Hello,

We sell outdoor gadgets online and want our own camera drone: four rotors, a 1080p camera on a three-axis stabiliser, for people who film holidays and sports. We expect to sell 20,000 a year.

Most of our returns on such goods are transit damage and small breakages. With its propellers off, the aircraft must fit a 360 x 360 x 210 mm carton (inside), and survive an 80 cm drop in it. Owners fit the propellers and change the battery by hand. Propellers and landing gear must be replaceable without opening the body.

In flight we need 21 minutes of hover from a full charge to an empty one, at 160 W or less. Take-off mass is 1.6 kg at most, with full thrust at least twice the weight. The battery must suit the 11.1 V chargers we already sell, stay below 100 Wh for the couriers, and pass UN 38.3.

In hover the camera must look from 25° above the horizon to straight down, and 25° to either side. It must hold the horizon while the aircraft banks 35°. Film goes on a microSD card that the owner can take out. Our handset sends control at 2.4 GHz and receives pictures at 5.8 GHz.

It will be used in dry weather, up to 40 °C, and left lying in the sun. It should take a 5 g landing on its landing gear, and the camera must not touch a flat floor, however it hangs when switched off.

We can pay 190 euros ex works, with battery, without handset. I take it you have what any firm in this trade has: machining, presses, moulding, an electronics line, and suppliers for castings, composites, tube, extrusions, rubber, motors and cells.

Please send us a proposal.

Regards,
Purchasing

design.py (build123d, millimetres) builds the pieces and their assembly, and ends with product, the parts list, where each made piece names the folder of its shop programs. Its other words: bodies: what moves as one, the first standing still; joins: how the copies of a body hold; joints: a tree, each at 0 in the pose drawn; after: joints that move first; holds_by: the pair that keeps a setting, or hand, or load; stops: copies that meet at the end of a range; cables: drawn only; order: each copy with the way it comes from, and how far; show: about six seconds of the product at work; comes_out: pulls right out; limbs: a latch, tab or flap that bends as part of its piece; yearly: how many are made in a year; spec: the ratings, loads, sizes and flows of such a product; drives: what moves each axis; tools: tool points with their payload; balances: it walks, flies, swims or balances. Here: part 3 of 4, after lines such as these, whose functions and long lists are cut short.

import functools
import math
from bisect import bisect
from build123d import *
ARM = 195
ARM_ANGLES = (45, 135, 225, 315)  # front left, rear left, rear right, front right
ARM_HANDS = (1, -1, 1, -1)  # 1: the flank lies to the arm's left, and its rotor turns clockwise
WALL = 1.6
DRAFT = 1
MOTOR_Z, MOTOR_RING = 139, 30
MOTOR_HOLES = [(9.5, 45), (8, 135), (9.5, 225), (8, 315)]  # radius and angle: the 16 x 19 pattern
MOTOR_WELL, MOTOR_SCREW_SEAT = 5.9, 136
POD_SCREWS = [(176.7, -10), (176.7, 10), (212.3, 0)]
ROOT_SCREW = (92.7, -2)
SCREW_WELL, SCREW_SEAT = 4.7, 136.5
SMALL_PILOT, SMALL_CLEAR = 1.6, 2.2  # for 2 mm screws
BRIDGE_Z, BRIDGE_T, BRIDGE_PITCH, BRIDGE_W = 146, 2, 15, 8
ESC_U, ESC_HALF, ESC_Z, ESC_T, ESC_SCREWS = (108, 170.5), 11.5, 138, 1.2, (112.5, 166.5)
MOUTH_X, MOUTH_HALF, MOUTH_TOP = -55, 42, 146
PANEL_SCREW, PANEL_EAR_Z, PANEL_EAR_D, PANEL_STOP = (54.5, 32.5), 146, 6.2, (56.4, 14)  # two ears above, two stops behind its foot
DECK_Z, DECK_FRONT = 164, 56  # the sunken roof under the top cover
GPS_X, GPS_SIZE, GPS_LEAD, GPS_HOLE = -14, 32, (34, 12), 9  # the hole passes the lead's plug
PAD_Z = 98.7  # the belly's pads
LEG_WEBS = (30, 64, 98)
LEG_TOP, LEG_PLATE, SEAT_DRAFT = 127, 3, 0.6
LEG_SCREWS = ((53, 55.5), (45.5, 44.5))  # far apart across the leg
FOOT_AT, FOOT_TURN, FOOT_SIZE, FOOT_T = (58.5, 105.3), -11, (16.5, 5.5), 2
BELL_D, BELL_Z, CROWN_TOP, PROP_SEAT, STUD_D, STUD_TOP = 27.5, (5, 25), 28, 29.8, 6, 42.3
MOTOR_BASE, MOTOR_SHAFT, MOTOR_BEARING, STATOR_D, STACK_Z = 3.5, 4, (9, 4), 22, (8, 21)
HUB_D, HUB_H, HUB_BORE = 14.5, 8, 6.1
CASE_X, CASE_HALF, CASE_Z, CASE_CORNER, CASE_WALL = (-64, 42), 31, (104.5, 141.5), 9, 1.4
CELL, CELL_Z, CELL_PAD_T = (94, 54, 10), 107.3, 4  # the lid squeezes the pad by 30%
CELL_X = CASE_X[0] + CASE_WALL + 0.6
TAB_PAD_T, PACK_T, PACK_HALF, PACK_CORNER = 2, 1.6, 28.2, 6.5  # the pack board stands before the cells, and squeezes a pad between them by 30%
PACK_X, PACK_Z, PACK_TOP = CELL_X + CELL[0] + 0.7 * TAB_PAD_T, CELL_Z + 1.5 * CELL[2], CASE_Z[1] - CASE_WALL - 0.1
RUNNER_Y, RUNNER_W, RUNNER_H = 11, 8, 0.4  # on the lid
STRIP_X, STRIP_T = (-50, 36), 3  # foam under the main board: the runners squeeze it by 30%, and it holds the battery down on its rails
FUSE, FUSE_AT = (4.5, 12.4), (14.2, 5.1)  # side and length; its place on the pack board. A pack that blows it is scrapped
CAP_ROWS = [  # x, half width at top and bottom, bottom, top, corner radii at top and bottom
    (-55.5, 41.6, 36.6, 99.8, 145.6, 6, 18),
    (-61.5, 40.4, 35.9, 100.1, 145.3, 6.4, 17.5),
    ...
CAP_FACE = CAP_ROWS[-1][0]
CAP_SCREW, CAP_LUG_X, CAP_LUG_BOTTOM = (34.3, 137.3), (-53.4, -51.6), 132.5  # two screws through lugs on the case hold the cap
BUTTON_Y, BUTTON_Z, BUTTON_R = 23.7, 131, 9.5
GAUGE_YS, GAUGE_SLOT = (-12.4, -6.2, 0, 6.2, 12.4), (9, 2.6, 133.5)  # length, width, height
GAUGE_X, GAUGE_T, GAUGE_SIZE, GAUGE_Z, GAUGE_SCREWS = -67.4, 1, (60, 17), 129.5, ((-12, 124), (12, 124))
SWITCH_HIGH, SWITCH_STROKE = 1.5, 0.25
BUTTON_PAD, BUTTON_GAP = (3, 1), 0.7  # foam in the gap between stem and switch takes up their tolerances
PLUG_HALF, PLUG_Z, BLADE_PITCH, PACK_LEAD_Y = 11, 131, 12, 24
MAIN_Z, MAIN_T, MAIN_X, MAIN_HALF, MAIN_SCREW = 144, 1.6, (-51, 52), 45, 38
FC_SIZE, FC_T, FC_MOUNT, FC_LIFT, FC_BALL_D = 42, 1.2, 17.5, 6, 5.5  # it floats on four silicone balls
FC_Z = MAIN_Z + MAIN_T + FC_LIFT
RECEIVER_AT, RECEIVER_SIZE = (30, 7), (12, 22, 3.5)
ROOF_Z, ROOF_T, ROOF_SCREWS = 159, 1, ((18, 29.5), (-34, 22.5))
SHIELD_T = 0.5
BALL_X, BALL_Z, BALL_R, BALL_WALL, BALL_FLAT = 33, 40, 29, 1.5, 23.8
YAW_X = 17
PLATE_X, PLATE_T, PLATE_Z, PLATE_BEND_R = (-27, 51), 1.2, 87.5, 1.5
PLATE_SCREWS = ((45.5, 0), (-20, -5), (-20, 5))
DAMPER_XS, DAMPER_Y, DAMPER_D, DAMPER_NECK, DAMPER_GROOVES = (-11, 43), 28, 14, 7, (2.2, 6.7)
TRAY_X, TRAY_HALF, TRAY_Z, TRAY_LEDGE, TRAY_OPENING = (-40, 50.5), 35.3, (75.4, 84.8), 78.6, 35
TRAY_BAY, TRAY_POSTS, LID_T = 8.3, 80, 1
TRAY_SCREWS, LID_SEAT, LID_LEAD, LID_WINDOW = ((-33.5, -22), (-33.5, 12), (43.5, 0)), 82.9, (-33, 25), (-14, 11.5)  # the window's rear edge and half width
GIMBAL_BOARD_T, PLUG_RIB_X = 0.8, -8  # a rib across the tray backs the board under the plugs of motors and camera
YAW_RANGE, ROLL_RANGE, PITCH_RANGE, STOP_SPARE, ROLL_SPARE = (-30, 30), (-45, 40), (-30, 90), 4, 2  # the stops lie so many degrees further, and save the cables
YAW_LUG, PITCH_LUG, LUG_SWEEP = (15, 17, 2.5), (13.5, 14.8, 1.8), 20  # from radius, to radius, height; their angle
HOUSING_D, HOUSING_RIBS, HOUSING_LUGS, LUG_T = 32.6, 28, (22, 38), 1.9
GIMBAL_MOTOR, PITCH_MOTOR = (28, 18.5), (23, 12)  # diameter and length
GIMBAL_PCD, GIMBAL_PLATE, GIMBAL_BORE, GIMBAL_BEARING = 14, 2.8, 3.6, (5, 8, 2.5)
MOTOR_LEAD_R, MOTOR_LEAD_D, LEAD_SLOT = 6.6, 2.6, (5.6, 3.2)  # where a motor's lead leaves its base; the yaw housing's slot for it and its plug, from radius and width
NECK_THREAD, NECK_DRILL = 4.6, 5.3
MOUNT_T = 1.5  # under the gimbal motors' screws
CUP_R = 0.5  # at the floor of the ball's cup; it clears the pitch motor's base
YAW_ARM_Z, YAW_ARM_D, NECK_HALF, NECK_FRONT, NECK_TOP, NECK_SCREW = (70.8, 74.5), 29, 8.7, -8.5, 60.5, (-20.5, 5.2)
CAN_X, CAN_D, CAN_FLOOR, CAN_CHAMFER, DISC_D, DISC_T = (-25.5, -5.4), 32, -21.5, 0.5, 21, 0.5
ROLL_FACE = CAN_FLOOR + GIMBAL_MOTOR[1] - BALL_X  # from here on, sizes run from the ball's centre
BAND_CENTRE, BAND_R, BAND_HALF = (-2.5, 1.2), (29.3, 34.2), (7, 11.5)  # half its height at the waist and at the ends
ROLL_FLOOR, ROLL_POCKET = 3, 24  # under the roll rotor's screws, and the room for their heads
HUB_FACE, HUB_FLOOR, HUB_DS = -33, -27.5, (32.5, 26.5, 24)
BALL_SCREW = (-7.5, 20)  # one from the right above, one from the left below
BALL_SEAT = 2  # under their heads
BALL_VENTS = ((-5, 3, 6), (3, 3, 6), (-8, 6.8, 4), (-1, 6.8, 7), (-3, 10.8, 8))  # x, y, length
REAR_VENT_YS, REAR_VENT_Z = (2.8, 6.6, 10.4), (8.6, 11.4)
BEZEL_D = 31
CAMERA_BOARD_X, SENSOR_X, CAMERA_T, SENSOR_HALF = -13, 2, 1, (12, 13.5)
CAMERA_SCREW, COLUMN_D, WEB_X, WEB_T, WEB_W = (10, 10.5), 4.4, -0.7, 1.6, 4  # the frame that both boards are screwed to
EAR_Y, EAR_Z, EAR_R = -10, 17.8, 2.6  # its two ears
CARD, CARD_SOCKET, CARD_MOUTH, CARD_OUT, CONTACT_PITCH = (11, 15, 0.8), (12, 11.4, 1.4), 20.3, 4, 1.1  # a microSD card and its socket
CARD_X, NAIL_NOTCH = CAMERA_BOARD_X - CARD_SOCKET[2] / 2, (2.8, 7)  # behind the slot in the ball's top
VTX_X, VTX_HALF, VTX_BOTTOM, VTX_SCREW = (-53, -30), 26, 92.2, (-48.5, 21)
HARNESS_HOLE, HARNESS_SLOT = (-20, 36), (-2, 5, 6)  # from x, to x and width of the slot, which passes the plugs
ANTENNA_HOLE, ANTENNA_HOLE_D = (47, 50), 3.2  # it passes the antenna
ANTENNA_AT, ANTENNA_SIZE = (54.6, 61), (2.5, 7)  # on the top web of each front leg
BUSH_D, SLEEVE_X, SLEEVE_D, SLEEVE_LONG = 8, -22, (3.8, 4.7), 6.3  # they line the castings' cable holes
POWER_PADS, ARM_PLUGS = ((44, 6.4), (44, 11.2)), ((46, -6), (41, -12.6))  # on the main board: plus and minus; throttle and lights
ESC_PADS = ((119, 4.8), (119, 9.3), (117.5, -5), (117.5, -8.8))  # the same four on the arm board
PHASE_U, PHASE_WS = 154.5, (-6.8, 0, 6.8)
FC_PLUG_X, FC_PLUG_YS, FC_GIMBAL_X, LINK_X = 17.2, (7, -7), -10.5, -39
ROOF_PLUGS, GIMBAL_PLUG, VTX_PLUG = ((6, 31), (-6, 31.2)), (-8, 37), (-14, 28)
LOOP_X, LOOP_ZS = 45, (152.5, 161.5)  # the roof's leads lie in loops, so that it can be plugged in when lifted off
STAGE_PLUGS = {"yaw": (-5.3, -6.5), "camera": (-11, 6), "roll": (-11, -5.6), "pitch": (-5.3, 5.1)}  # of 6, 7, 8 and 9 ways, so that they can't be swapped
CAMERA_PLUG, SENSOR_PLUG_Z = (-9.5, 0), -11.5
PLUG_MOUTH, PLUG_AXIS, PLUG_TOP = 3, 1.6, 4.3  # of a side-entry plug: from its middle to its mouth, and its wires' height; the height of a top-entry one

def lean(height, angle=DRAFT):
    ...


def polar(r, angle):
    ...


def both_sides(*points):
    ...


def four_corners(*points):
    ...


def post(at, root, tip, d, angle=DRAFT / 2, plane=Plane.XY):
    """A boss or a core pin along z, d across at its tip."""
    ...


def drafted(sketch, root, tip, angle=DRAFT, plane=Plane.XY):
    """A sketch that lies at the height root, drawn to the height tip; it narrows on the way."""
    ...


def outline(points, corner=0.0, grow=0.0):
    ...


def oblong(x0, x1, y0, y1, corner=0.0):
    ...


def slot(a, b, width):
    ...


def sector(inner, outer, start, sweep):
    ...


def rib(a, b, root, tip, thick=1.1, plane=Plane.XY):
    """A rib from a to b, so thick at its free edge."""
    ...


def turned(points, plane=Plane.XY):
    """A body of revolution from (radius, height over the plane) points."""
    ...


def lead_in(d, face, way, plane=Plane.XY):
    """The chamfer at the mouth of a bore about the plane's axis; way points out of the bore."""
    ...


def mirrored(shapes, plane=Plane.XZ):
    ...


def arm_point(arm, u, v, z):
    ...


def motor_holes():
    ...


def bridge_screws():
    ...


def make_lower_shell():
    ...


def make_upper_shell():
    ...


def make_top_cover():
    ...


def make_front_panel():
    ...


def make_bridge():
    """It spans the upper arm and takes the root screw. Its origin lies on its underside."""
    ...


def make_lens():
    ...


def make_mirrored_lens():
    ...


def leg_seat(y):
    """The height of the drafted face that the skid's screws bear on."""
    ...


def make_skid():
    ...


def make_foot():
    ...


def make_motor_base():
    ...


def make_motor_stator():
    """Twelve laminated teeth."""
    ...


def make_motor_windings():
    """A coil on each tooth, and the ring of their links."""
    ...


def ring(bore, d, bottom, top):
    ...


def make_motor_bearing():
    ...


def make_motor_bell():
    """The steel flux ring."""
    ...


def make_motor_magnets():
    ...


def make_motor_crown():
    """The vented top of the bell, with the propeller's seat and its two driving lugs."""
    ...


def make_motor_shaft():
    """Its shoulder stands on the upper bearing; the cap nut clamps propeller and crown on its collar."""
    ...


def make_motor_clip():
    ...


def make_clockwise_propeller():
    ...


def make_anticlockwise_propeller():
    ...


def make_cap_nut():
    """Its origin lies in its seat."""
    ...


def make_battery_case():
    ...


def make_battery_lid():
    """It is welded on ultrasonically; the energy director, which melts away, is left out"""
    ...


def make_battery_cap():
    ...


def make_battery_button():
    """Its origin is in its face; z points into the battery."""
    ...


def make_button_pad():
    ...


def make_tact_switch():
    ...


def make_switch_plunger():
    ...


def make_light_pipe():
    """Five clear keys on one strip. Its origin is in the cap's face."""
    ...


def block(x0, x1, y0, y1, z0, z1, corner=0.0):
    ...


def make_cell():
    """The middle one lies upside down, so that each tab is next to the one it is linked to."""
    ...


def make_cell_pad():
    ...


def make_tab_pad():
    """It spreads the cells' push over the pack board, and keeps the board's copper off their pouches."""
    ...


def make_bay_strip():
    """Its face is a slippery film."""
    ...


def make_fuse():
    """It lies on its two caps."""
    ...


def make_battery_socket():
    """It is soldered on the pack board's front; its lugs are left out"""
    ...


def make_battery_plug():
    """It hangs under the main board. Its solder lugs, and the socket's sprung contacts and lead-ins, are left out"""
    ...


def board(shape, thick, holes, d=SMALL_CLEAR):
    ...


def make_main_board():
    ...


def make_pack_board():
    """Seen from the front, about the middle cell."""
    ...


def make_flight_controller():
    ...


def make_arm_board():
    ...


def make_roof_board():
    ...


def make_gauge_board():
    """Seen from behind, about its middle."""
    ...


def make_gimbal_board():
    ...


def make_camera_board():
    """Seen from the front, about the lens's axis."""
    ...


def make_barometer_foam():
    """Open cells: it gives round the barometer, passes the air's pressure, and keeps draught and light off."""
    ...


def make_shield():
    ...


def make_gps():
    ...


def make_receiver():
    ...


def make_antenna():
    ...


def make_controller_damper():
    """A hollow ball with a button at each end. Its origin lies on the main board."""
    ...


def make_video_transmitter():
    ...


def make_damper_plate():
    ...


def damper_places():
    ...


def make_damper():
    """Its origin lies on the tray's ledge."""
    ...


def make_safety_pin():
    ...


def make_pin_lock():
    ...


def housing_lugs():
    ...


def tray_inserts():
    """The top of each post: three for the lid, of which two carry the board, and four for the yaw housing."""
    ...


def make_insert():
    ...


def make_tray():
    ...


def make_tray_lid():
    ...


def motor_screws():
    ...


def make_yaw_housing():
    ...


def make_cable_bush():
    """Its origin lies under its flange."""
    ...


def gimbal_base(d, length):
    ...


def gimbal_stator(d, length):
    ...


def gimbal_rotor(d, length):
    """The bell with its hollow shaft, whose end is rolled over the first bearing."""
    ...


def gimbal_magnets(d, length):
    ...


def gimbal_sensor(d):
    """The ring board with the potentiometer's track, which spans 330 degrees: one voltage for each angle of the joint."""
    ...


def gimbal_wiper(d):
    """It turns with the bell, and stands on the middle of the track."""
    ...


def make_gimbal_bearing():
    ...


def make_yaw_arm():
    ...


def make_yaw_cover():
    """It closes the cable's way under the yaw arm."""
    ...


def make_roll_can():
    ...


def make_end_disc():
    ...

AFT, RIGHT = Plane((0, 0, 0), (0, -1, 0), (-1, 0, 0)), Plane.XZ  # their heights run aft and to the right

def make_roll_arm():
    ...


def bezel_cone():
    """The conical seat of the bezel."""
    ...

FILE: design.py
def dome(r, side, past=0.0):
    """Half a ball on the left (1) or the right (-1); it may reach past the parting."""
    with BuildPart() as half:
        with BuildSketch():
            with BuildLine():
                arc = CenterArc((0, 0), r, -side * math.degrees(math.asin(past / r)), side * (90 + math.degrees(math.asin(past / r))))
                Polyline(arc @ 1, (0, -side * past), arc @ 0)
            make_face()
        revolve(axis=Axis.Y)
    return Rot(0, 75, 0) * half.part


def ball_vents(side):
    """The slots below, and those behind."""
    below = [drafted(slot((x - length / 2 + 0.6, side * y), (x + length / 2 - 0.6, side * y), 1.3), -BALL_R - 1, -BALL_R + 4.8, DRAFT / 2) for x, y, length in BALL_VENTS]
    behind = [drafted(slot(*((side * y, way * z) for z in REAR_VENT_Z), 1.5), -BALL_R - 1, -BALL_R + 7.5, DRAFT / 2, Plane.YZ) for y in REAR_VENT_YS for way in (1, -1)]
    return below, behind


def card_slot():
    """The card's way through the ball's top, and a notch for a fingernail behind it."""
    (wide, _, thick), (long, across), top = CARD, NAIL_NOTCH, BALL_R + 1
    front, rear = CARD_X + thick / 2 + 0.3, CARD_X - thick / 2 - 0.3
    slots = (oblong(rear, front, CARD_MOUTH, top), wide / 2 + 0.5), (oblong(rear - long, rear + 0.5, CARD_MOUTH - 2, top), across / 2)
    return mirrored([drafted(shape, 0, half, DRAFT, RIGHT) for shape, half in slots])


def ball_room(side):
    """The inside of the left (1) or right (-1) half, round its bosses."""
    inner = BALL_R - BALL_WALL
    floor, seat, ears = -HUB_FLOOR - PITCH_MOTOR[1], WEB_T / 2 - EAR_Y, both_sides((WEB_X, EAR_Z))
    with BuildPart() as room:
        add(dome(inner, side, 0.5))
        if side < 0:
            add(turned([(0, floor - MOUNT_T), (PITCH_MOTOR[0] / 2 + 2.1, floor - MOUNT_T), (PITCH_MOTOR[0] / 2 + 2.3, BALL_FLAT - BALL_WALL), (BALL_R, BALL_FLAT - BALL_WALL), (BALL_R, BALL_R), (0, BALL_R)], RIGHT), mode=Mode.SUBTRACT)
            fillet(room.edges().group_by(Axis.Y)[0], BALL_WALL / 2)
            add([post(at, BALL_R, seat, COLUMN_D, plane=RIGHT) for at in ears] + [rib((x, z), (BALL_R, z), BALL_R, seat + 1, 1, RIGHT) for x, z in ears], mode=Mode.SUBTRACT)
            add([post(at, seat - 1, seat + 6, SMALL_PILOT, plane=RIGHT) for at in ears])
        head, point = (BALL_SCREW[0], -side * BALL_SCREW[1]), (BALL_SCREW[0], side * BALL_SCREW[1])
        add([post(at, -side * BALL_R, side, d, plane=RIGHT) for at, d in ((head, 6.8), (point, 4.4))], mode=Mode.SUBTRACT)
        add([post(at, side * 2, -side * deep, d, plane=RIGHT) for at, d, deep in ((head, SMALL_CLEAR, BALL_SEAT), (point, SMALL_PILOT, 6))])
    return room.part


def ball_outside(side):
    floor = -HUB_FLOOR - PITCH_MOTOR[1]
    with BuildPart() as cup:
        add(post((0, 0), BALL_R, floor, PITCH_MOTOR[0] + 1.2, plane=RIGHT))
        fillet(cup.edges().sort_by(Axis.Y)[-1], CUP_R)
    with BuildPart() as body:
        add(dome(BALL_R, side))
        add([bezel_cone(), post((BALL_SCREW[0], -side * BALL_SCREW[1]), -side * BALL_R, -side * BALL_SEAT, 4, plane=RIGHT)], mode=Mode.SUBTRACT)
        if side < 0:
            add([post((0, 0), BALL_R + 1, BALL_FLAT, 40, plane=RIGHT), cup.part, post((0, 0), BALL_R, floor - 3, 6, plane=RIGHT)], mode=Mode.SUBTRACT)
            add([lead_in(PITCH_MOTOR[0] + 1.3, BALL_FLAT, 1, RIGHT)] + [post(at, BALL_R, floor - 3, SMALL_CLEAR, plane=RIGHT) for at in motor_screws()], mode=Mode.SUBTRACT)
            add(drafted(sector(*PITCH_LUG[:2], (sum(PITCH_RANGE) - LUG_SWEEP) / 2, LUG_SWEEP), BALL_FLAT - 0.5, BALL_FLAT + PITCH_LUG[2], DRAFT, RIGHT))
    return body.part


def ball_lip():
    """It stands on the left half and centres the right one; it stops short of the bezel and of the card."""
    inner = BALL_R - BALL_WALL
    with BuildPart() as lip:
        add(turned([(inner - 1.1, 1.2), (inner - 0.15, 1.2), (inner - 0.12, 0), (inner + 0.5, 0), (inner - 0.7, -8.5), (inner - 1.25, -8.5)], RIGHT))
        add([drafted(outline([(0, 0), *gap]), -10, 2, -DRAFT, RIGHT) for gap in (((40, -34), (40, 34)), (polar(40, 114), polar(40, 135)))], mode=Mode.SUBTRACT)
    return lip.part


def ball_half(side):
    with BuildPart() as half:
        add(ball_outside(side))
        add(ball_room(side), mode=Mode.SUBTRACT)
        if side > 0:
            add(ball_lip())
        for openings in (*ball_vents(side), card_slot()):
            add(openings, mode=Mode.SUBTRACT)
    return half.part


def make_left_ball():
    return ball_half(1)


def make_right_ball():
    return ball_half(-1)


def make_bezel():
    """About its own axis, z toward the scene, from the ball's centre."""
    r = BEZEL_D / 2 - 0.05
    z = math.sqrt(BALL_R**2 - (BEZEL_D / 2) ** 2)
    return turned([(r - 0.25, z - 0.25), (r - 0.25, z + 0.5), (r - 0.5, z + 0.8), (11.6, z + 2.4), (11, z + 2.4), (10.9, z + 1.8), (7.4, z + 1.8), (7.3, z + 1.3), (5.5, z + 0.6), (5.5, z - 0.4), (7.6, z - 0.4), (8.2, z + 0.3), (11.6, z + 0.3), (r - 2.6, z - 1.4), (r - 1.4, z - 1.4)])


def ear_holes():
    return [post(at, 1.5 - EAR_Y, -1.5 - EAR_Y, SMALL_CLEAR, plane=RIGHT) for at in both_sides((WEB_X, EAR_Z))]


def frame_pilots(front):
    """The holes in the columns' front (1) or rear (0) ends."""
    end, way = (SENSOR_X, 1) if front else (CAMERA_BOARD_X + CAMERA_T, -1)
    return [post(at, end + way, end - way * 5.8, SMALL_PILOT, plane=Plane.YZ) for at in four_corners(CAMERA_SCREW)]


def make_camera_frame():
    """Four columns on a cross. The image sensor is screwed to their front ends and the board with the inertial sensor to their rear ends, so that the two move as one."""
    corners, ends, (_, z) = four_corners(CAMERA_SCREW), (CAMERA_BOARD_X + CAMERA_T, SENSOR_X), CAMERA_SCREW
    with BuildSketch() as cross:
        add([slot((-y, -z), (y, z), WEB_W) for y, z in both_sides(CAMERA_SCREW)])
    with BuildPart() as ear:
        with BuildSketch(RIGHT.offset(-EAR_Y)):
            Polygon((ends[0] + 4, z), (ends[1] - 0.3, z), (WEB_X + EAR_R - 0.1, EAR_Z + EAR_R - 0.1), (WEB_X, EAR_Z + EAR_R), (WEB_X - EAR_R + 0.8, EAR_Z + EAR_R - 0.1), (ends[0] + 4, z + COLUMN_D / 2), align=None)
        extrude(amount=WEB_T, both=True)
        add(mirrored([drafted(oblong(EAR_Y - WEB_T / 2, EAR_Y + WEB_T / 2, 0, BALL_R), WEB_X, ends[0], DRAFT / 2, Plane.YZ)], Plane.YZ.offset(WEB_X)), mode=Mode.INTERSECT)
    with BuildPart() as frame:
        add([post(at, WEB_X, end, COLUMN_D + 0.2 - 2 * lean(end - WEB_X, DRAFT / 2), plane=Plane.YZ) for at in corners for end in ends])
        add([drafted(cross.sketch, WEB_X, WEB_X + way * WEB_T / 2, DRAFT, Plane.YZ) for way in (1, -1)])
        add(mirrored([ear.part], Plane.XY))
        add(frame_pilots(0) + frame_pilots(1) + ear_holes(), mode=Mode.SUBTRACT)
    return frame.part


def make_card_socket():
    """z = 0 is the board's back, and y runs up to its mouth."""
    (wide, long, high), (card_wide, card_long, thick) = CARD_SOCKET, CARD
    with BuildPart() as socket:
        add(block(-wide / 2, wide / 2, -long, 0, 0, high))
        add(block(-card_wide / 2 - 0.05, card_wide / 2 + 0.05, CARD_OUT - card_long, 1, (high - thick) / 2 - 0.03, (high + thick) / 2 + 0.03), mode=Mode.SUBTRACT)
        add(block(-4 * CONTACT_PITCH, 4 * CONTACT_PITCH, 1 - long, -2, -1, high / 2), mode=Mode.SUBTRACT)
    return socket.part


def make_card_contacts():
    """The socket's eight leaves, drawn free: the card bends them back by 0.2, and their friction holds it."""
    root, crest, tip, rise = -2, 2.6 - CARD_SOCKET[1], 1.6 - CARD_SOCKET[1], (CARD_SOCKET[2] - CARD[2]) / 2 + 0.2
    with BuildPart() as leaf:
        with BuildSketch(Plane.YZ):
            Polygon((root, 0.05), (root, 0.2), (root - 1, 0.2), (crest, rise), (tip, 0.25), (tip, 0.1), (crest, rise - 0.15), (root - 1, 0.05), align=None)
        extrude(amount=0.3, both=True)
    with BuildPart() as contacts:
        add(block(-4 * CONTACT_PITCH, 4 * CONTACT_PITCH, root - 1, root, 0.05, 0.2))  # the strip that they are moulded into
        with GridLocations(CONTACT_PITCH, 0, 8, 1):
            add(leaf.part)
    return contacts.part


def make_memory_card():
    """With the ridge that a fingernail draws it by."""
    (wide, long, thick), middle = CARD, CARD_SOCKET[2] / 2
    with BuildPart() as card:
        add(block(-wide / 2, wide / 2, CARD_OUT - long, CARD_OUT, middle - thick / 2, middle + thick / 2, 0.8))
        add(block(1 - wide / 2, wide / 2 - 1, CARD_OUT - 1.5, CARD_OUT, middle, middle + thick / 2 + 0.2))
    return card.part


def make_camera_module():
    """Sensor board, holder and M12 x 0.5 lens; z = 0 is the board's back."""
    front, (half, high) = math.sqrt(BALL_R**2 - (BEZEL_D / 2) ** 2) - 0.6 - SENSOR_X, SENSOR_HALF
    with BuildPart() as module:
        add(board(oblong(-half, half, -high, high, 2), CAMERA_T, four_corners(CAMERA_SCREW)))
        add(block(-8, 8, -8, 8, CAMERA_T, 5.5, 1))
        add(turned([(0, 5), (7, 5), (7, 12), (6, 12), (6, front - 4), (7, front - 4), (7, front), (4.2, front), (4, front - 1), (0, front - 1)]))
    return module.part


def make_front_glass():
    front = math.sqrt(BALL_R**2 - (BEZEL_D / 2) ** 2) - 1.6 - SENSOR_X
    with BuildPart() as glass:
        with BuildSketch(Plane.XZ):
            with BuildLine():
                Polyline((0, front + 1.6), (0, front), (4, front), (4, front + 0.5))
                RadiusArc((4, front + 0.5), (0, front + 1.6), -8)
            make_face()
        revolve(axis=Axis.Z)
    return glass.part


# ---- Screws: the origin is under the head, the shank points to -z
def screw(d, length, head, high, kind):
    with BuildPart() as part:
        point = 0.8 * d if kind == "tapping" else 0.12 * d
        crown = [(head / 2, high - 0.2), (head / 2 - 0.2, high)] if kind == "socket" else [(head / 2, high / 2), (head * 0.32, high)]
        add(turned([(0, -length), (0.2 if kind == "tapping" else d / 2 - point, -length), (d / 2, point - length), (d / 2, 0), (head / 2, 0), *crown, (0, high)]))
        with BuildSketch(Plane.XY.offset(high)):
            if kind == "socket":
                RegularPolygon(0.4 * d, 6, major_radius=False)
            else:
                Rectangle(head * 0.55, 0.5)
                Rectangle(0.5, head * 0.55)
        extrude(amount=-high * 0.55, mode=Mode.SUBTRACT)
    return part.part


# ---- Places
def facing(at, way, x_dir=None):
    """Sets a piece at that point with its z along way."""
    return Plane(at, x_dir=x_dir, z_dir=way).location


def at_motor(arm, z=0.0, turn=90):
    return Location(arm_point(arm, ARM, 0, MOTOR_Z + z), (0, 0, ARM_ANGLES[arm] + turn))


def at_arm(arm, u=0.0, v=0.0, z=0.0):
    return Location(arm_point(arm, u, v, z), (0, 0, ARM_ANGLES[arm]))


def from_below(points, z):
    return [facing((x, y, z), (0, 0, -1)) for x, y, *_ in points]


def from_above(points, z):
    return [Location((x, y, z)) for x, y, *_ in points]


def on_each_arm(points):
    return [arm_point(arm, u, v, 0) for arm in ARMS for u, v in points]


def stator_screws(motor, plate=MOUNT_T):
    return [motor * facing((x, y, -plate), (0, 0, -1)) for x, y in motor_screws()]


def rotor_screws(motor, length, plate=MOUNT_T):
    return [motor * Location((x, y, length + plate)) for x, y in motor_screws()]


def gimbal_bearings(motor, length):
    return [motor * Location((0, 0, z)) for z in (0.6, length - GIMBAL_PLATE - 0.3 - GIMBAL_BEARING[2])]


ARMS, CLOCKWISE, ANTICLOCKWISE = range(4), (0, 2), (1, 3)
BALL = Location((BALL_X, 0, BALL_Z))
YAW_MOTOR = facing((YAW_X, 0, YAW_ARM_Z[1] + GIMBAL_MOTOR[1]), (0, 0, -1), (1, 0, 0))
ROLL_MOTOR = facing((CAN_FLOOR, 0, BALL_Z), (1, 0, 0), (0, 0, -1))
TILT_MOTOR = facing((BALL_X, HUB_FLOOR, BALL_Z), (0, 1, 0), (1, 0, 0))
PACK = facing((PACK_X, 0, PACK_Z), (1, 0, 0), (0, 1, 0))

CARD_PLACE = BALL * facing((CAMERA_BOARD_X, 0, CARD_MOUTH), (-1, 0, 0), (0, -1, 0))
ANTENNA_Z = LEG_WEBS[-1] + 0.55
SWITCHES = [facing((GAUGE_X, side * BUTTON_Y, BUTTON_Z), (-1, 0, 0), (0, 1, 0)) for side in (1, -1)]
PINNED = [(DAMPER_XS[0], -DAMPER_Y), (DAMPER_XS[1], DAMPER_Y)]

if __name__ == "__main__":
    motor_base, motor_stator, motor_windings, motor_bearing = make_motor_base(), make_motor_stator(), make_motor_windings(), make_motor_bearing()
    motor_bell, motor_magnets, motor_crown, motor_shaft, motor_clip = make_motor_bell(), make_motor_magnets(), make_motor_crown(), make_motor_shaft(), make_motor_clip()
    clockwise, anticlockwise, cap_nut = make_clockwise_propeller(), make_anticlockwise_propeller(), make_cap_nut()
    bridge, lens, mirrored_lens, skid, foot, arm_board = make_bridge(), make_lens(), make_mirrored_lens(), make_skid(), make_foot(), make_arm_board()
    cell, button, controller_damper, damper, safety_pin, pin_lock, end_disc = make_cell(), make_battery_button(), make_controller_damper(), make_damper(), make_safety_pin(), make_pin_lock(), make_end_disc()
    large_base, large_stator, large_rotor, large_magnets = (part(*GIMBAL_MOTOR) for part in (gimbal_base, gimbal_stator, gimbal_rotor, gimbal_magnets))
    large_sensor, large_wiper, gimbal_bearing, bay_strip = gimbal_sensor(GIMBAL_MOTOR[0]), gimbal_wiper(GIMBAL_MOTOR[0]), make_gimbal_bearing(), make_bay_strip()
    button_pad, insert, motor_screw, neck_screw = make_button_pad(), make_insert(), screw(3, 6, 5.5, 3, "socket"), screw(2, 6, 3.8, 2, "socket")
    machine_screw, lid_screw = (screw(2, length, 4, 1.6, "pan") for length in (4, 5))
    shell_screw, cap_screw, boss_screw = (screw(2.2, length, 4.2, 1.8, "tapping") for length in (13, 9.5, 6.5))
    skid_screw = screw(2.9, 13, 5.5, 2.4, "tapping")
    short_screw, small_screw = (screw(2, length, 3.8, 1.65, "tapping") for length in (5, 6))
    assembly = Compound(children=[
        Location() * make_lower_shell(),  # Lower shell-1
        Location() * make_upper_shell(),  # Upper shell-1
        Location() * make_top_cover(),  # Top cover-1
        Location() * make_front_panel(),  # Front panel-1
        *[at_arm(arm, *ROOT_SCREW, BRIDGE_Z) * bridge for arm in ARMS],  # Arm bridge
        *[at_arm(arm) * lens for arm in CLOCKWISE],  # Lens
        *[at_arm(arm) * mirrored_lens for arm in ANTICLOCKWISE],  # Mirrored lens
        *[Location((0, 0, 0), (0, 0, turn)) * skid for turn in (0, 180)],  # Skid
        *[Location((x, y, 0), (0, 0, FOOT_TURN * math.copysign(1, x * y))) * foot for x, y in four_corners(FOOT_AT)],  # Foot
        *[at_motor(arm, 0, 45 - 45 * ARM_HANDS[arm]) * motor_base for arm in ARMS],  # Motor base
        *[at_motor(arm) * motor_stator for arm in ARMS],  # Motor stator
        *[at_motor(arm) * motor_windings for arm in ARMS],  # Motor windings
        *[at_motor(arm, z) * motor_bearing for arm in ARMS for z in (1.2, STACK_Z[1] + 1 - MOTOR_BEARING[1])],  # Motor bearing
        *[at_motor(arm) * motor_bell for arm in ARMS],  # Motor bell
        *[at_motor(arm) * motor_magnets for arm in ARMS],  # Motor magnets
        *[at_motor(arm) * motor_crown for arm in ARMS],  # Motor crown
        *[at_motor(arm) * motor_shaft for arm in CLOCKWISE],  # Left-hand shaft
        *[at_motor(arm) * motor_shaft for arm in ANTICLOCKWISE],  # Right-hand shaft
        *[at_motor(arm) * motor_clip for arm in ARMS],  # Motor circlip
        *[at_motor(arm, PROP_SEAT) * clockwise for arm in CLOCKWISE],  # Clockwise propeller
        *[at_motor(arm, PROP_SEAT) * anticlockwise for arm in ANTICLOCKWISE],  # Anticlockwise propeller
        *[at_motor(arm, PROP_SEAT + HUB_H, 45) * cap_nut for arm in CLOCKWISE],  # Left-hand cap nut
        *[at_motor(arm, PROP_SEAT + HUB_H, 45) * cap_nut for arm in ANTICLOCKWISE],  # Right-hand cap nut
        *[at_arm(arm, z=ESC_Z) * arm_board for arm in ARMS],  # Arm board
        Location((0, 0, MAIN_Z)) * make_main_board(),  # Main board-1
        Location() * make_battery_plug(),  # Battery plug-1
        *[place * bay_strip for place in from_above(both_sides((0, RUNNER_Y)), MAIN_Z - STRIP_T)],  # Bay strip
        *[place * controller_damper for place in from_above(four_corners((FC_MOUNT, FC_MOUNT)), MAIN_Z + MAIN_T)],  # Controller damper
        Location((0, 0, FC_Z)) * make_flight_controller(),  # Flight controller-1
        Location((0, 0, FC_Z + FC_T)) * make_barometer_foam(),  # Barometer foam-1
        Location((*RECEIVER_AT, MAIN_Z + MAIN_T)) * make_receiver(),  # Radio receiver-1
        *[place * make_antenna() for place in from_above(both_sides(ANTENNA_AT), ANTENNA_Z)],  # Antenna
        Location((0, 0, ROOF_Z)) * make_roof_board(),  # Roof board-1
        Location((0, 0, DECK_Z - SHIELD_T)) * make_shield(),  # Shielding sheet-1
        Location((GPS_X, 0, DECK_Z + WALL)) * make_gps(),  # GPS receiver-1
        Location() * make_video_transmitter(),  # Video transmitter-1
        Location() * make_battery_case(),  # Battery case-1
        Location() * make_battery_lid(),  # Battery lid-1
        Location() * make_battery_cap(),  # Battery cap-1
        Location() * make_battery_socket(),  # Battery socket-1
        PACK * make_pack_board(),  # Pack board-1
        PACK * Location((*FUSE_AT, PACK_T)) * make_fuse(),  # Fuse-1
        *[Location((CELL_X, 0, CELL_Z + k * CELL[2])) * cell for k in range(3)],  # Cell
        PACK * Location((0, 0, -TAB_PAD_T)) * make_tab_pad(),  # Tab pad-1
        Location((-15, 0, CELL_Z + 3 * CELL[2])) * make_cell_pad(),  # Cell pad-1
        *[facing((CAP_FACE, side * BUTTON_Y, BUTTON_Z), (1, 0, 0), (0, side, 0)) * button for side in (1, -1)],  # Battery button
        *[facing((GAUGE_X - SWITCH_HIGH - BUTTON_GAP, side * BUTTON_Y, BUTTON_Z), (1, 0, 0)) * button_pad for side in (1, -1)],  # Button pad
        facing((CAP_FACE, 0, GAUGE_SLOT[2]), (1, 0, 0), (0, 1, 0)) * make_light_pipe(),  # Light pipe-1
        facing((GAUGE_X + GAUGE_T, 0, GAUGE_Z), (-1, 0, 0), (0, -1, 0)) * make_gauge_board(),  # Gauge board-1
        *[place * make_tact_switch() for place in SWITCHES],  # Tact switch
        *[place * make_switch_plunger() for place in SWITCHES],  # Switch plunger
        Location() * make_damper_plate(),  # Damper plate-1
        *[place * damper for place in from_above(damper_places(), TRAY_LEDGE)],  # Damper
        *[place * safety_pin for place in from_above(PINNED, TRAY_LEDGE)],  # Safety pin
        *[place * pin_lock for place in from_above(PINNED, TRAY_LEDGE)],  # Pin lock
        Location() * make_tray(),  # Gimbal tray-1
        *[Location(at) * insert for at in tray_inserts()],  # Insert
        Location() * make_tray_lid(),  # Tray lid-1
        Location((0, 0, TRAY_POSTS)) * make_gimbal_board(),  # Gimbal board-1
        Location((YAW_X, 0, 0)) * make_yaw_housing(),  # Yaw housing-1
        Location((YAW_X, 0, YAW_ARM_Z[1] + GIMBAL_MOTOR[1] + MOUNT_T)) * make_cable_bush(),  # Cable bush-1
        *[motor * large_base for motor in (YAW_MOTOR, ROLL_MOTOR)],  # Gimbal motor base
        *[motor * large_stator for motor in (YAW_MOTOR, ROLL_MOTOR)],  # Gimbal motor stator
        *[motor * large_sensor for motor in (YAW_MOTOR, ROLL_MOTOR)],  # Gimbal motor sensor
        *[place * gimbal_bearing for motor in (YAW_MOTOR, ROLL_MOTOR) for place in gimbal_bearings(motor, GIMBAL_MOTOR[1])],  # Gimbal motor bearing
        *[motor * large_rotor for motor in (YAW_MOTOR, ROLL_MOTOR)],  # Gimbal motor rotor
        *[motor * large_magnets for motor in (YAW_MOTOR, ROLL_MOTOR)],  # Gimbal motor magnets
        *[motor * large_wiper for motor in (YAW_MOTOR, ROLL_MOTOR)],  # Gimbal motor wiper
        TILT_MOTOR * gimbal_base(*PITCH_MOTOR),  # Pitch motor base-1
        TILT_MOTOR * gimbal_stator(*PITCH_MOTOR),  # Pitch motor stator-1
        TILT_MOTOR * gimbal_sensor(PITCH_MOTOR[0]),  # Pitch motor sensor-1
        *[place * gimbal_bearing for place in gimbal_bearings(TILT_MOTOR, PITCH_MOTOR[1])],  # Pitch motor bearing
        TILT_MOTOR * gimbal_rotor(*PITCH_MOTOR),  # Pitch motor rotor-1
        TILT_MOTOR * gimbal_magnets(*PITCH_MOTOR),  # Pitch motor magnets-1
        TILT_MOTOR * gimbal_wiper(PITCH_MOTOR[0]),  # Pitch motor wiper-1
        Location() * make_yaw_arm(),  # Yaw arm-1
        Location() * make_yaw_cover(),  # Yaw cover-1
        Location() * make_roll_can(),  # Roll can-1
        Location((SLEEVE_X, 0, NECK_TOP)) * ring(*SLEEVE_D, -SLEEVE_LONG, 0),  # Cable sleeve-1
        facing((CAN_X[0], 0, BALL_Z), (1, 0, 0)) * end_disc,  # End disc-1
        BALL * make_roll_arm(),  # Roll arm-1
        facing((BALL_X, HUB_FACE, BALL_Z), (0, 1, 0)) * end_disc,  # End disc-2
        BALL * make_right_ball(),  # Right ball half-1
        BALL * make_left_ball(),  # Left ball half-1
        BALL * facing((0, 0, 0), (1, 0, 0)) * make_bezel(),  # Bezel-1
        BALL * facing((CAMERA_BOARD_X, 0, 0), (1, 0, 0), (0, 1, 0)) * make_camera_board(),  # Camera board-1
        CARD_PLACE * make_card_socket(),  # Card socket-1
        CARD_PLACE * make_card_contacts(),  # Card contacts-1
        CARD_PLACE * make_memory_card(),  # Memory card-1
        BALL * make_camera_frame(),  # Camera frame-1
        BALL * facing((SENSOR_X, 0, 0), (1, 0, 0), (0, 1, 0)) * make_camera_module(),  # Camera module-1
        BALL * facing((SENSOR_X, 0, 0), (1, 0, 0), (0, 1, 0)) * make_front_glass(),  # Camera lens-1
        *[place * motor_screw for place in from_below(on_each_arm(motor_holes()), MOTOR_SCREW_SEAT)],  # Motor screw
        *[place * shell_screw for place in from_below(on_each_arm([*POD_SCREWS, ROOT_SCREW]), SCREW_SEAT)],  # Shell screw
        *[place * boss_screw for place in from_below(on_each_arm(bridge_screws()), BRIDGE_Z)],  # Bridge screw
        *[place * boss_screw for place in from_above(on_each_arm([(u, 0) for u in ESC_SCREWS]), ESC_Z + ESC_T)],  # Arm board screw
        *[place * boss_screw for place in from_above(four_corners((MAIN_SCREW, MAIN_SCREW)), MAIN_Z + MAIN_T)],  # Main board screw
        *[place * boss_screw for place in from_above(both_sides(PANEL_SCREW), PANEL_EAR_Z + WALL)],  # Panel screw
        *[facing((x, y, leg_seat(abs(y))), (0, 0, -1)) * skid_screw for x, y in four_corners(*LEG_SCREWS)],  # Skid screw
        *[place * short_screw for place in from_below(both_sides(*ROOF_SCREWS), ROOF_Z)],  # Roof board screw
        *[place * small_screw for place in from_below(PLATE_SCREWS, PAD_Z - PLATE_T) + from_below(both_sides(VTX_SCREW), PAD_Z - 2)],  # Belly screw
        *[facing((GAUGE_X + GAUGE_T, y, z), (1, 0, 0)) * short_screw for y, z in GAUGE_SCREWS],  # Gauge screw
        *[facing((CAP_LUG_X[1], side * CAP_SCREW[0], CAP_SCREW[1]), (1, 0, 0)) * cap_screw for side in (1, -1)],  # Cap screw
        *[place * lid_screw for place in from_above(TRAY_SCREWS, LID_SEAT)],  # Lid screw
        *[place * machine_screw for place in from_above([(YAW_X + x, y) for x, y in housing_lugs()], TRAY_POSTS + LUG_T)],  # Housing screw
        *[place * neck_screw for place in from_above(both_sides(NECK_SCREW), NECK_TOP + 2)],  # Neck screw
        *[place * machine_screw for place in stator_screws(YAW_MOTOR) + stator_screws(ROLL_MOTOR) + stator_screws(TILT_MOTOR, 2)],  # Stator screw
        *[place * machine_screw for place in rotor_screws(YAW_MOTOR, GIMBAL_MOTOR[1]) + rotor_screws(TILT_MOTOR, PITCH_MOTOR[1])],  # Rotor screw
        *[place * lid_screw for place in rotor_screws(ROLL_MOTOR, GIMBAL_MOTOR[1], ROLL_FLOOR)],  # Roll arm screw
        *[BALL * facing((x, y, z), (way, 0, 0)) * small_screw for x, way in ((SENSOR_X + CAMERA_T, 1), (CAMERA_BOARD_X, -1)) for y, z in four_corners(CAMERA_SCREW)],  # Camera screw
        *[BALL * facing((x, EAR_Y + WEB_T / 2, z), (0, 1, 0)) * small_screw for x, z in both_sides((WEB_X, EAR_Z))],  # Frame screw
        *[BALL * facing((BALL_SCREW[0], 2 * side, -side * BALL_SCREW[1]), (0, side, 0)) * small_screw for side in (-1, 1)],  # Ball screw
    ])


# ---- The product
ORANGE, BLACK, COPPER = "#e8650d plastic", "#1b1b1c plastic", "#b9694c paint"
OUTRUNNER = "brushless outrunner motor 2213, 950 KV, 12 V 15 A, M6 shaft threaded left or right"
LARGE_MOTOR = "brushless gimbal motor 2208, 28 x 18.5, 12 V 1 A, hollow shaft, with angle potentiometer"
SMALL_MOTOR = "brushless gimbal motor 1804, 23 x 12, 12 V 0.8 A, hollow shaft, with angle potentiometer"
CAMERA = "camera module 1080p with M12 x 0.5 lens f/2.8, 3.3 V 0.5 W"
SWITCH = "SMD tact switch 5.2 x 5.2 x 1.5, 12 V 50 mA"
CARD_HOLDER = "microSD socket, push-pull, 12 x 11.4 x 1.4"
BUTTONS = ((1, "charge button", 1), (2, "power button", -1))  # copy, name, side
LATCHES = (("left latch", 1), ("right latch", -1))
BATTERY_HOME = CAP_ROWS[0][0] - MOUTH_X
ROTOR_NAMES = ("front left rotor", "rear left rotor", "rear right rotor", "front right rotor")
UP, DOWN, FORE, BACK, LEFT, STARBOARD = [0, 0, 1], [0, 0, -1], [1, 0, 0], [-1, 0, 0], [0, 1, 0], [0, -1, 0]


def made(folder, material, finish, **more):
    return {"folder": folder, "material": material, "finish": finish, **more}


def bought(name, material, finish, grams, **more):
    return {"bought": name, "material": material, "finish": finish, "grams": grams, **more}


def tapped(points, d, pitch, bottom, top):
    return [{"male": False, "d": d, "pitch": pitch, "from": [x, y, bottom], "to": [x, y, top]} for x, y in points]


def stud(**hand):
    return [{"male": True, "d": STUD_D, "pitch": 1, "from": [0, 0, PROP_SEAT], "to": [0, 0, STUD_TOP], **hand}]


def gimbal_motor(title, name, length, grams):
    return {
        f"{title} base": bought(name, "aluminium 6061-T6", "black anodised", grams[0], threads=tapped(motor_screws(), 2, 0.4, 0, GIMBAL_PLATE)),
        f"{title} stator": bought(name, "copper on silicon steel", "copper", grams[1]),
        f"{title} sensor": bought(name, "FR4", "green plastic", 0.5),
        f"{title} bearing": bought(name, "bearing steel 100Cr6", "steel", 0.4),
        f"{title} rotor": bought(name, "aluminium and steel", COPPER, grams[2], threads=tapped(motor_screws(), 2, 0.4, length, length - GIMBAL_PLATE)),
        f"{title} magnets": bought(name, "NdFeB", "nickel", grams[3]),
        f"{title} wiper": bought(name, "phosphor bronze", "brass", 0.02),
    }


def copies(name, first, last=None):
    return [f"{name}-{k}" for k in range(first, (last or first) + 1)]


def handed(arm, clockwise_name, other_name):
    return f"{clockwise_name if ARM_HANDS[arm] > 0 else other_name}-{arm // 2 + 1}"


def motor_still(arm):
    return [f"Motor {part}-{arm + 1}" for part in ("base", "stator", "windings")] + copies("Motor bearing", 2 * arm + 1, 2 * arm + 2)


def motor_turning(arm):
    return [f"Motor {part}-{arm + 1}" for part in ("bell", "magnets", "crown", "circlip")] + [handed(arm, "Left-hand shaft", "Right-hand shaft")]


def gimbal_still(title, k):
    return [f"{title} {part}-{k}" for part in ("base", "stator", "sensor")] + copies(f"{title} bearing", 2 * k - 1, 2 * k)


def gimbal_turning(title, k):
    return [f"{title} {part}-{k}" for part in ("rotor", "magnets", "wiper")]


def put(names, way, travel):
    return {"put": [names] if isinstance(names, str) else names, "from": way, "travel": travel}


def group(name, first, *steps):
    return {"group": name, "steps": [{"put": [first]}, *steps]}


def spin(turns):
    return {name: turns * 360 for name in ROTOR_NAMES}


# ---- Cables
def lead(d, finish, *points):
    """Each point is a place and a heading, and the body that holds it there unless that is the airframe."""
    return {"d": d, "finish": f"{finish} rubber", "through": [[body[0] if body else "airframe", [round(v, 2) for v in at], [round(v, 3) for v in heading]] for at, heading, *body in points]}


def pair(d, finishes, across, *points):
    """The outgoing and the returning cores, side by side; across points from one to the other at the start."""
    sides, side, last = [], Vector(across) * (d / 2 + 0.02), Vector(points[0][1]).normalized()
    for _, heading, *_ in points:
        way = Vector(heading).normalized()
        side, last = side - (last + way) * (side.dot(way) / (1 + last.dot(way))), way
        sides.append(side)
    return [lead(d, finish, *((Vector(at) + side * sign, *rest) for (at, *rest), side in zip(points, sides))) for finish, sign in zip(finishes, (1, -1))]


def pack_leads():
    """The two ribbons from the pack board to the gauge board, which lie flat on the top cell, and the thermistor's lead. Each ribbon is 5 wide, and is drawn at its thickness."""
    over = CELL_Z + 3 * CELL[2] + 0.9

    def to_gauge(y):
        return [((CASE_X[0] + 3, y, over), BACK, "battery"), ((GAUGE_X + GAUGE_T + 0.4, y, over - 1.8), (-0.75, 0, -0.66), "battery")]

    ribbons = [lead(0.8, finish, ((PACK_X, y, over), BACK, "battery"), *to_gauge(y)) for y, finish in ((PACK_LEAD_Y, "white"), (-PACK_LEAD_Y, "yellow"))]
    return [*ribbons, lead(0.8, "black", ((CELL_X + 20, PACK_LEAD_Y - 2, over - 0.5), BACK, "battery"), *to_gauge(PACK_LEAD_Y - 2))]


def arm_leads(arm):
    """Power, throttle and lights under the bridge to the arm board, and its three phases to the motor's base, under the bell's rim."""
    def outward(*places):
        return [(Vector(place).rotate(Axis.Z, ARM_ANGLES[arm]), (*polar(1, ARM_ANGLES[arm]), 0)) for place in places]

    top, lane, deck = MAIN_Z + MAIN_T, BRIDGE_Z - 4.2, ESC_Z + ESC_T
    starts = [(u, w, top + 1.3) for u, w in POWER_PADS] + [(u + PLUG_MOUTH, w, top + PLUG_AXIS) for u, w in ARM_PLUGS]
    kinds = ((2.4, "red", 6.2), (2.4, "black", 8.8), (1.4, "white", -6.2), (1.4, "dark red", -8.4))
    leads = [lead(d, finish, *outward(start, (61, 0.93 * w, start[2]), (84, w, lane), (104, w, lane), (*pad, deck + d / 2))) for start, pad, (d, finish, w) in zip(starts, ESC_PADS, kinds)]
    over_screw, base = deck + 3, MOTOR_Z + MOTOR_BASE - 1
    return leads + [lead(1.8, finish, *outward((PHASE_U, w, deck + 0.9), (ESC_SCREWS[1], 0.6 * w, over_screw), (ARM - BELL_D / 2 + 0.8, 0.28 * w, base))) for w, finish in zip(PHASE_WS, ("red", "black", "yellow"))]


def body_leads():
    low, high, roof = MAIN_Z + MAIN_T + PLUG_AXIS, FC_Z + FC_T + PLUG_AXIS, ROOF_Z - PLUG_AXIS
    mouth_x, (x0, y0), (x1, y1), gps_z = FC_PLUG_X + PLUG_MOUTH, *ROOF_PLUGS, DECK_Z + WALL + 2
    links = [lead(1.8, finish, ((LINK_X + PLUG_MOUTH, y, low), FORE), ((-mouth_x, y, high), FORE)) for y, finish in zip(FC_PLUG_YS, ("yellow", "green"))]
    (lower, upper), lane, turn = LOOP_ZS, y0 + PLUG_MOUTH + 6, (LOOP_ZS[1] - LOOP_ZS[0]) / 2
    lamps = pair(1.2, ("blue", "blue"), FORE, ((x0, y0 + PLUG_MOUTH, low), LEFT), ((x0 + 6, lane, low + 1.5), (1, 0, 0.35)), ((x0 + 20, lane, lower + 1), FORE), ((LOOP_X - turn, lane, lower + 1), FORE), ((LOOP_X, lane, lower + 1 + turn), UP),
                 ((LOOP_X - turn, lane, upper + 1), BACK), ((x0 + 14, lane, upper + 1), BACK), ((x1 + 6, lane, roof + 0.5), (-1, 0, -0.2)), ((x1, y1 + PLUG_MOUTH, roof), STARBOARD))
    (x, y), plug_y = GPS_LEAD, FC_PLUG_YS[0]
    gps = pair(1.3, ("white", "black"), LEFT, ((GPS_X + GPS_SIZE / 2, y, gps_z), FORE), ((x - 6, y, gps_z), FORE), ((x - 0.5, y, DECK_Z - 1), (0.45, 0, -0.9)), ((x + 6, y, upper - 2), FORE), ((LOOP_X + 5, 0, upper - 2), STARBOARD),
               ((LOOP_X + 5, -y, upper - 3), STARBOARD), ((LOOP_X - 3, -y - 8, upper - 4), BACK), ((x, -y, high + 1), LEFT), ((x, plug_y - 8, high), LEFT), ((x - 8, plug_y, high), BACK), ((mouth_x - 1, plug_y, high), BACK))
    antennas = []
    for side in (1, -1):
        (x, y), start = ANTENNA_HOLE, RECEIVER_AT[1] + side * RECEIVER_SIZE[1] / 2
        antennas.append(lead(1.1, "grey", ((RECEIVER_AT[0] + 3, start, low + 1), (0, side, 0)), ((RECEIVER_AT[0] + 5, side * 30, low + 4), (0.4, side, 0)), ((x - 3.5, side * (y - 5), low + 4), (0.6, side * 0.8, 0)),
                             ((x, side * y, low - 2), DOWN), ((x, side * y, LEG_TOP - LEG_PLATE - 1), DOWN), ((ANTENNA_AT[0], side * ANTENNA_AT[1], ANTENNA_Z + ANTENNA_SIZE[1]), (0.3, side * 0.4, -1))))
    return [*links, *lamps, *gps, *antennas]


def belly_leads():
    """Three ribbons that pass over the main board's left edge, down outside the bay's wall, and out through one slot."""
    top, high = MAIN_Z + MAIN_T, FC_Z + FC_T + PLUG_AXIS
    (hx, hy), (px, py), edge, low = HARNESS_HOLE, LID_LEAD, MAIN_HALF - 0.3, top + PLUG_AXIS

    def through_hole(x, dx, dy):
        return [((x, edge, low - 4), DOWN)] + [((hx + dx, hy + dy, z), DOWN) for z in (120, 104)]

    x, y = GIMBAL_PLUG
    gimbal = lead(1.2, "orange", ((x, y + PLUG_MOUTH, low), LEFT), ((x, edge - 4, low), LEFT), *through_hole(x, 0, 1.3), ((px, py + 4.4, TRAY_Z[1]), DOWN))
    link = lead(1, "orange", ((FC_GIMBAL_X, FC_PLUG_X + PLUG_MOUTH, high), LEFT), ((FC_GIMBAL_X, edge - 8, high - 2), (0, 1, -0.35)), *through_hole(FC_GIMBAL_X, 1.3, -0.7), ((px, py + 3, TRAY_Z[1]), DOWN))
    x, y = VTX_PLUG
    video = pair(0.8, ("orange", "black"), FORE, ((x, y, top + PLUG_TOP), UP), ((x, y + 3.5, top + PLUG_TOP + 3.5), LEFT), ((x, edge - 7, top + PLUG_TOP + 2), (0, 1, -0.4)),
                 *through_hole(x, -1.3, -0.7), ((hx - 3, VTX_HALF + 1, VTX_BOTTOM + 3.3), (-0.4, -0.9, 0)), ((VTX_X[1], VTX_HALF - 4, VTX_BOTTOM + 3.3), BACK))
    return [gimbal, link, *video]


def gimbal_leads():
    """Four pairs of bundles, a plug each and one core to a contact. Each pair runs through the hollow shafts before its motor, where it twists; its crimped contacts go into their plug after threading."""
    bend, plug_z, seat = 3.6, TRAY_POSTS + GIMBAL_BOARD_T + PLUG_TOP, YAW_ARM_Z[1] + GIMBAL_MOTOR[1]
    crest, floor, wall = seat + MOUNT_T + 2, YAW_ARM_Z[0] + 1.1, CAN_FLOOR - 1.2

    def over_housing(stage, y):
        return [((*STAGE_PLUGS[stage], plug_z), UP), ((YAW_X - HOUSING_D / 2 + 3, 1.5 * y, crest), FORE), ((YAW_X - bend, y, crest), FORE), ((YAW_X, y, crest - bend), DOWN)]

    def down_yaw_link(stage, y):
        points = [((YAW_X, y, floor + bend), DOWN), ((YAW_X - bend, y, floor), BACK), ((NECK_FRONT + 3.5, y, floor), BACK), ((NECK_FRONT - 1.5, y, floor - 1.9), (-0.82, 0, -0.57)), ((wall + 2.7, y, NECK_TOP + 1.9), (-0.82, 0, -0.57)), ((wall, y, NECK_TOP - 3), DOWN)]
        return over_housing(stage, y) + [(*point, "yaw link") for point in points]

    def round_roll_link(stage, y, z):
        face, level, groove = BALL_X + ROLL_FACE + 1.2, BALL_Z + z, HUB_FLOOR - 1
        still = [((wall, y, BALL_Z + bend), DOWN, "yaw link"), ((wall + bend, y, BALL_Z), FORE, "yaw link")]
        points = [((face, 0, level), FORE), ((face + bend, -bend, level), STARBOARD)]
        points += [((BALL_X + BAND_CENTRE[0] + polar(30.8, angle)[0], BAND_CENTRE[1] + polar(30.8, angle)[1], level), (*polar(1, angle + 90), 0)) for angle in (205, 228, 246)]
        return down_yaw_link(stage, y) + still + [(*point, "roll link") for point in points + [((BALL_X - 10.5, groove, level), (0.96, -0.28, 0))]]

    lane, black, grey = 1, ("black", "black"), ("grey", "grey")
    yaw = pair(0.9, black, LEFT, ((*STAGE_PLUGS["yaw"], plug_z), UP), ((YAW_X - HOUSING_D / 2 + 2, 0, seat + 0.9), FORE), ((YAW_X - MOTOR_LEAD_R - 2, 0, seat + 0.9), FORE), ((YAW_X - MOTOR_LEAD_R + 0.3, 0, seat - 0.1), (0.7, 0, -0.7)))
    roll = pair(0.9, black, FORE, *down_yaw_link("roll", -lane), ((CAN_FLOOR - 0.9, -lane, BALL_Z + MOTOR_LEAD_R + 1), (0.1, 0, -1), "yaw link"))
    pitch = pair(0.9, black, FORE, *round_roll_link("pitch", lane, lane), ((BALL_X - MOTOR_LEAD_R, HUB_FLOOR - 0.6, BALL_Z + lane), (0.85, 0.5, 0), "roll link"))
    level, turn, shaft_end = BALL_Z - lane / 2, HUB_FLOOR - 2.6, HUB_FLOOR + PITCH_MOTOR[1] + 2
    camera = pair(1, grey, FORE, *round_roll_link("camera", 0, -lane), ((BALL_X - bend, turn, level), FORE, "roll link"), ((BALL_X, turn + bend, level), LEFT, "roll link"), ((BALL_X, shaft_end, level), LEFT, "camera"),
                  ((BALL_X - 4, shaft_end + 4, level), BACK, "camera"), ((BALL_X + CAMERA_BOARD_X + CAMERA_T + PLUG_TOP, CAMERA_PLUG[0], level), BACK, "camera"))
    sensor = pair(0.3, ("orange", "orange"), LEFT, ((BALL_X + SENSOR_X, 0, BALL_Z + SENSOR_PLUG_Z), BACK, "camera"), ((BALL_X + CAMERA_BOARD_X + CAMERA_T + 2, 0, BALL_Z + SENSOR_PLUG_Z), BACK, "camera"))
    return [*yaw, *roll, *pitch, *camera, *sensor]


product = {
    "name": "Camera quadcopter with three-axis gimbal",
    "yearly": 20000,
    "balances": True,
    "pieces": {
        "Lower shell": made("lower_shell", "ASA", ORANGE),
        "Upper shell": made("upper_shell", "ASA", ORANGE),
        "Top cover": made("top_cover", "PC", "#0c0c0e plastic"),  # smoked so dark that it looks black; the roof lamps shine through
        "Front panel": made("front_panel", "PC", "#0c0c0e plastic"),
        "Arm bridge": made("arm_bridge", "PA6-GF30", BLACK),
        "Lens": made("lens", "PC", "#45484d clear"),
        "Mirrored lens": made("mirrored_lens", "PC", "#45484d clear"),
        "Skid": made("skid", "PC-ABS", ORANGE),
        "Foot": made("foot", "rubber EPDM", "black rubber"),
        "Motor base": bought(OUTRUNNER, "aluminium 6061-T6", "black anodised", 6, threads=tapped([polar(*hole) for hole in MOTOR_HOLES], 3, 0.5, 0, MOTOR_BASE)),
        "Motor stator": bought(OUTRUNNER, "electrical steel M270-35A", "steel", 14),
        "Motor windings": bought(OUTRUNNER, "copper", "copper", 8),
        "Motor bearing": bought(OUTRUNNER, "bearing steel 100Cr6", "steel", 1),
        "Motor bell": bought(OUTRUNNER, "steel", "#232326 paint", 12),
        "Motor magnets": bought(OUTRUNNER, "NdFeB", "nickel", 8.5),
        "Motor crown": bought(OUTRUNNER, "aluminium 6061-T6", "#e0793a paint", 3.5),
        "Left-hand shaft": bought(OUTRUNNER, "stainless steel 420", "steel", 5, threads=stud(left=True)),
        "Right-hand shaft": bought(OUTRUNNER, "stainless steel 420", "steel", 5, threads=stud()),
        "Motor circlip": bought(OUTRUNNER, "spring steel", "blackened steel", 0.1),
        "Clockwise propeller": made("clockwise_propeller", "PA6-GF30", "#242224 plastic"),
        "Anticlockwise propeller": made("anticlockwise_propeller", "PA6-GF30", "#242224 plastic"),
        "Left-hand cap nut": made("left_cap_nut", "aluminium 6061-T6", "dark grey anodised"),
        "Right-hand cap nut": made("right_cap_nut", "aluminium 6061-T6", "dark grey anodised"),
        "Arm board": made("arm_board", "FR4", "green"),
        "Main board": made("main_board", "FR4", "green"),
        "Battery plug": bought("blade battery connector, board side, 60 A", "PA6 and gold-plated brass", BLACK, 5),
        "Bay strip": made("bay_strip", "foam", "black foam"),
        "Controller damper": bought("damping ball for a flight controller, 5.5 x 6, neck 2.2", "silicone", "black rubber", 0.1),
        "Flight controller": made("flight_controller", "FR4", "red"),
        "Barometer foam": made("barometer_foam", "foam", "black foam"),
        "Radio receiver": bought("2.4 GHz control receiver module, 5 V 0.2 W", "FR4 and tinplate", "steel", 3),
        "Antenna": bought("2.4 GHz helical antenna 2.5 x 7, on a coaxial lead", "brass", BLACK, 0.3),
        "Roof board": made("roof_board", "FR4", "green"),
        "Shielding sheet": made("shielding_sheet", "PET", "#2c2c2e plastic"),
        "GPS receiver": bought("GPS module with 25 mm patch antenna and compass, 5 V 0.3 W", "FR4 and ceramic", "#c9b49a plastic", 16),
        "Video transmitter": bought("5.8 GHz video transmitter, 12 V 2 W, in an aluminium case with a slot antenna", "aluminium and FR4", COPPER, 17),
        "Battery case": made("battery_case", "PC-ABS V0", ORANGE),
        "Battery lid": made("battery_lid", "PC-ABS V0", ORANGE),
        "Battery cap": made("battery_cap", "PC-ABS V0", ORANGE),
        "Battery socket": bought("blade battery connector, pack side, 60 A", "PA6 and gold-plated brass", BLACK, 4),
        "Pack board": made("pack_board", "FR4", "green"),
        "Fuse": bought("fuse 1245, 60 A 32 V, with solder caps", "ceramic and brass", "white plastic", 0.8),
        "Cell": bought("lithium polymer pouch cell 105494, 3.7 V, 5200 mAh, 15 C, with thermistor", "lithium polymer", "aluminium", 112),
        "Cell pad": made("cell_pad", "foam", "black foam"),

        "Tab pad": made("tab_pad", "foam", "black foam"),
        "Battery button": made("battery_button", "PC-ABS V0", ORANGE),
        "Button pad": made("button_pad", "foam", "black foam"),
        "Light pipe": made("light_pipe", "PC", "clear"),
        "Gauge board": made("gauge_board", "FR4", "green"),
        "Tact switch": bought(SWITCH, "PA6 and steel", "steel", 0.1),
        "Switch plunger": bought(SWITCH, "brass", "brass", 0.02),
        "Damper plate": made("damper_plate", "aluminium 5052-H32", "#c97b5a anodised"),
        "Damper": bought("gimbal damping ball 14 x 9, neck 7", "silicone", "black rubber", 1.1),
        "Safety pin": bought("gimbal anti-drop pin 3 x 20", "acetal (POM)", "#8d8a88 plastic", 0.4),
        "Pin lock": bought("push-on lock washer 13 for an anti-drop pin", "TPU", BLACK, 0.2),
        "Gimbal tray": made("gimbal_tray", "ASA", ORANGE),
        "Insert": {"bought": "INSERT M2x3"},
        "Tray lid": made("tray_lid", "ASA", ORANGE),
        "Gimbal board": made("gimbal_board", "FR4", "green"),
        "Yaw housing": made("yaw_housing", "aluminium A380", COPPER),
        "Cable bush": bought("flanged rubber cable bush 7 x 8, 1.9 long", "rubber EPDM", "black rubber", 0.1),
        "Cable sleeve": bought("neoprene cable sleeve 3.8 x 4.7, cut 6.3 long", "rubber CR", "black rubber", 0.1),
        **gimbal_motor("Gimbal motor", LARGE_MOTOR, GIMBAL_MOTOR[1], (5, 15, 12, 6)),
        **gimbal_motor("Pitch motor", SMALL_MOTOR, PITCH_MOTOR[1], (3, 4.5, 5.5, 2.5)),
        "Yaw arm": made("yaw_arm", "aluminium A380", COPPER),
        "Yaw cover": made("yaw_cover", "ASA", BLACK),
        "Roll can": made("roll_can", "aluminium A380", COPPER, threads=tapped(both_sides(NECK_SCREW), 2, 0.4, NECK_TOP, NECK_TOP - NECK_THREAD)),
        "End disc": made("end_disc", "PC", BLACK),
        "Roll arm": made("roll_arm", "PA6-GF30", ORANGE),
        "Right ball half": made("right_ball_half", "ASA", ORANGE),
        "Left ball half": made("left_ball_half", "ASA", ORANGE),
        "Bezel": made("bezel", "PC", "#0c0c0e plastic"),
        "Camera board": made("camera_board", "FR4", "green"),
        "Card socket": bought(CARD_HOLDER, "LCP and stainless steel", "steel", 0.3),
        "Card contacts": bought(CARD_HOLDER, "phosphor bronze", "brass", 0.05, flexible=True),
        "Memory card": bought("microSD card 32 GB, 3.3 V", "epoxy", BLACK, 0.25),
        "Camera frame": made("camera_frame", "PA6-GF30", BLACK),
        "Camera module": bought(CAMERA, "FR4, PC and glass", BLACK, 8),
        "Camera lens": bought(CAMERA, "glass", "#10141c clear", 0.2),
        # Every machine screw carries a nylon locking patch, which the sizes' names can't say
        "Motor screw": {"bought": "ISO4762 M3x6", "finish": "blackened steel"},
        "Shell screw": {"bought": "TAPPING 2.2x13", "finish": "blackened steel"},
        **{f"{name} screw": {"bought": "TAPPING 2.2x6.5"} for name in ("Bridge", "Arm board", "Main board", "Panel")},
        "Skid screw": {"bought": "TAPPING 2.9x13"},
        "Cap screw": {"bought": "TAPPING 2.2x9.5"},
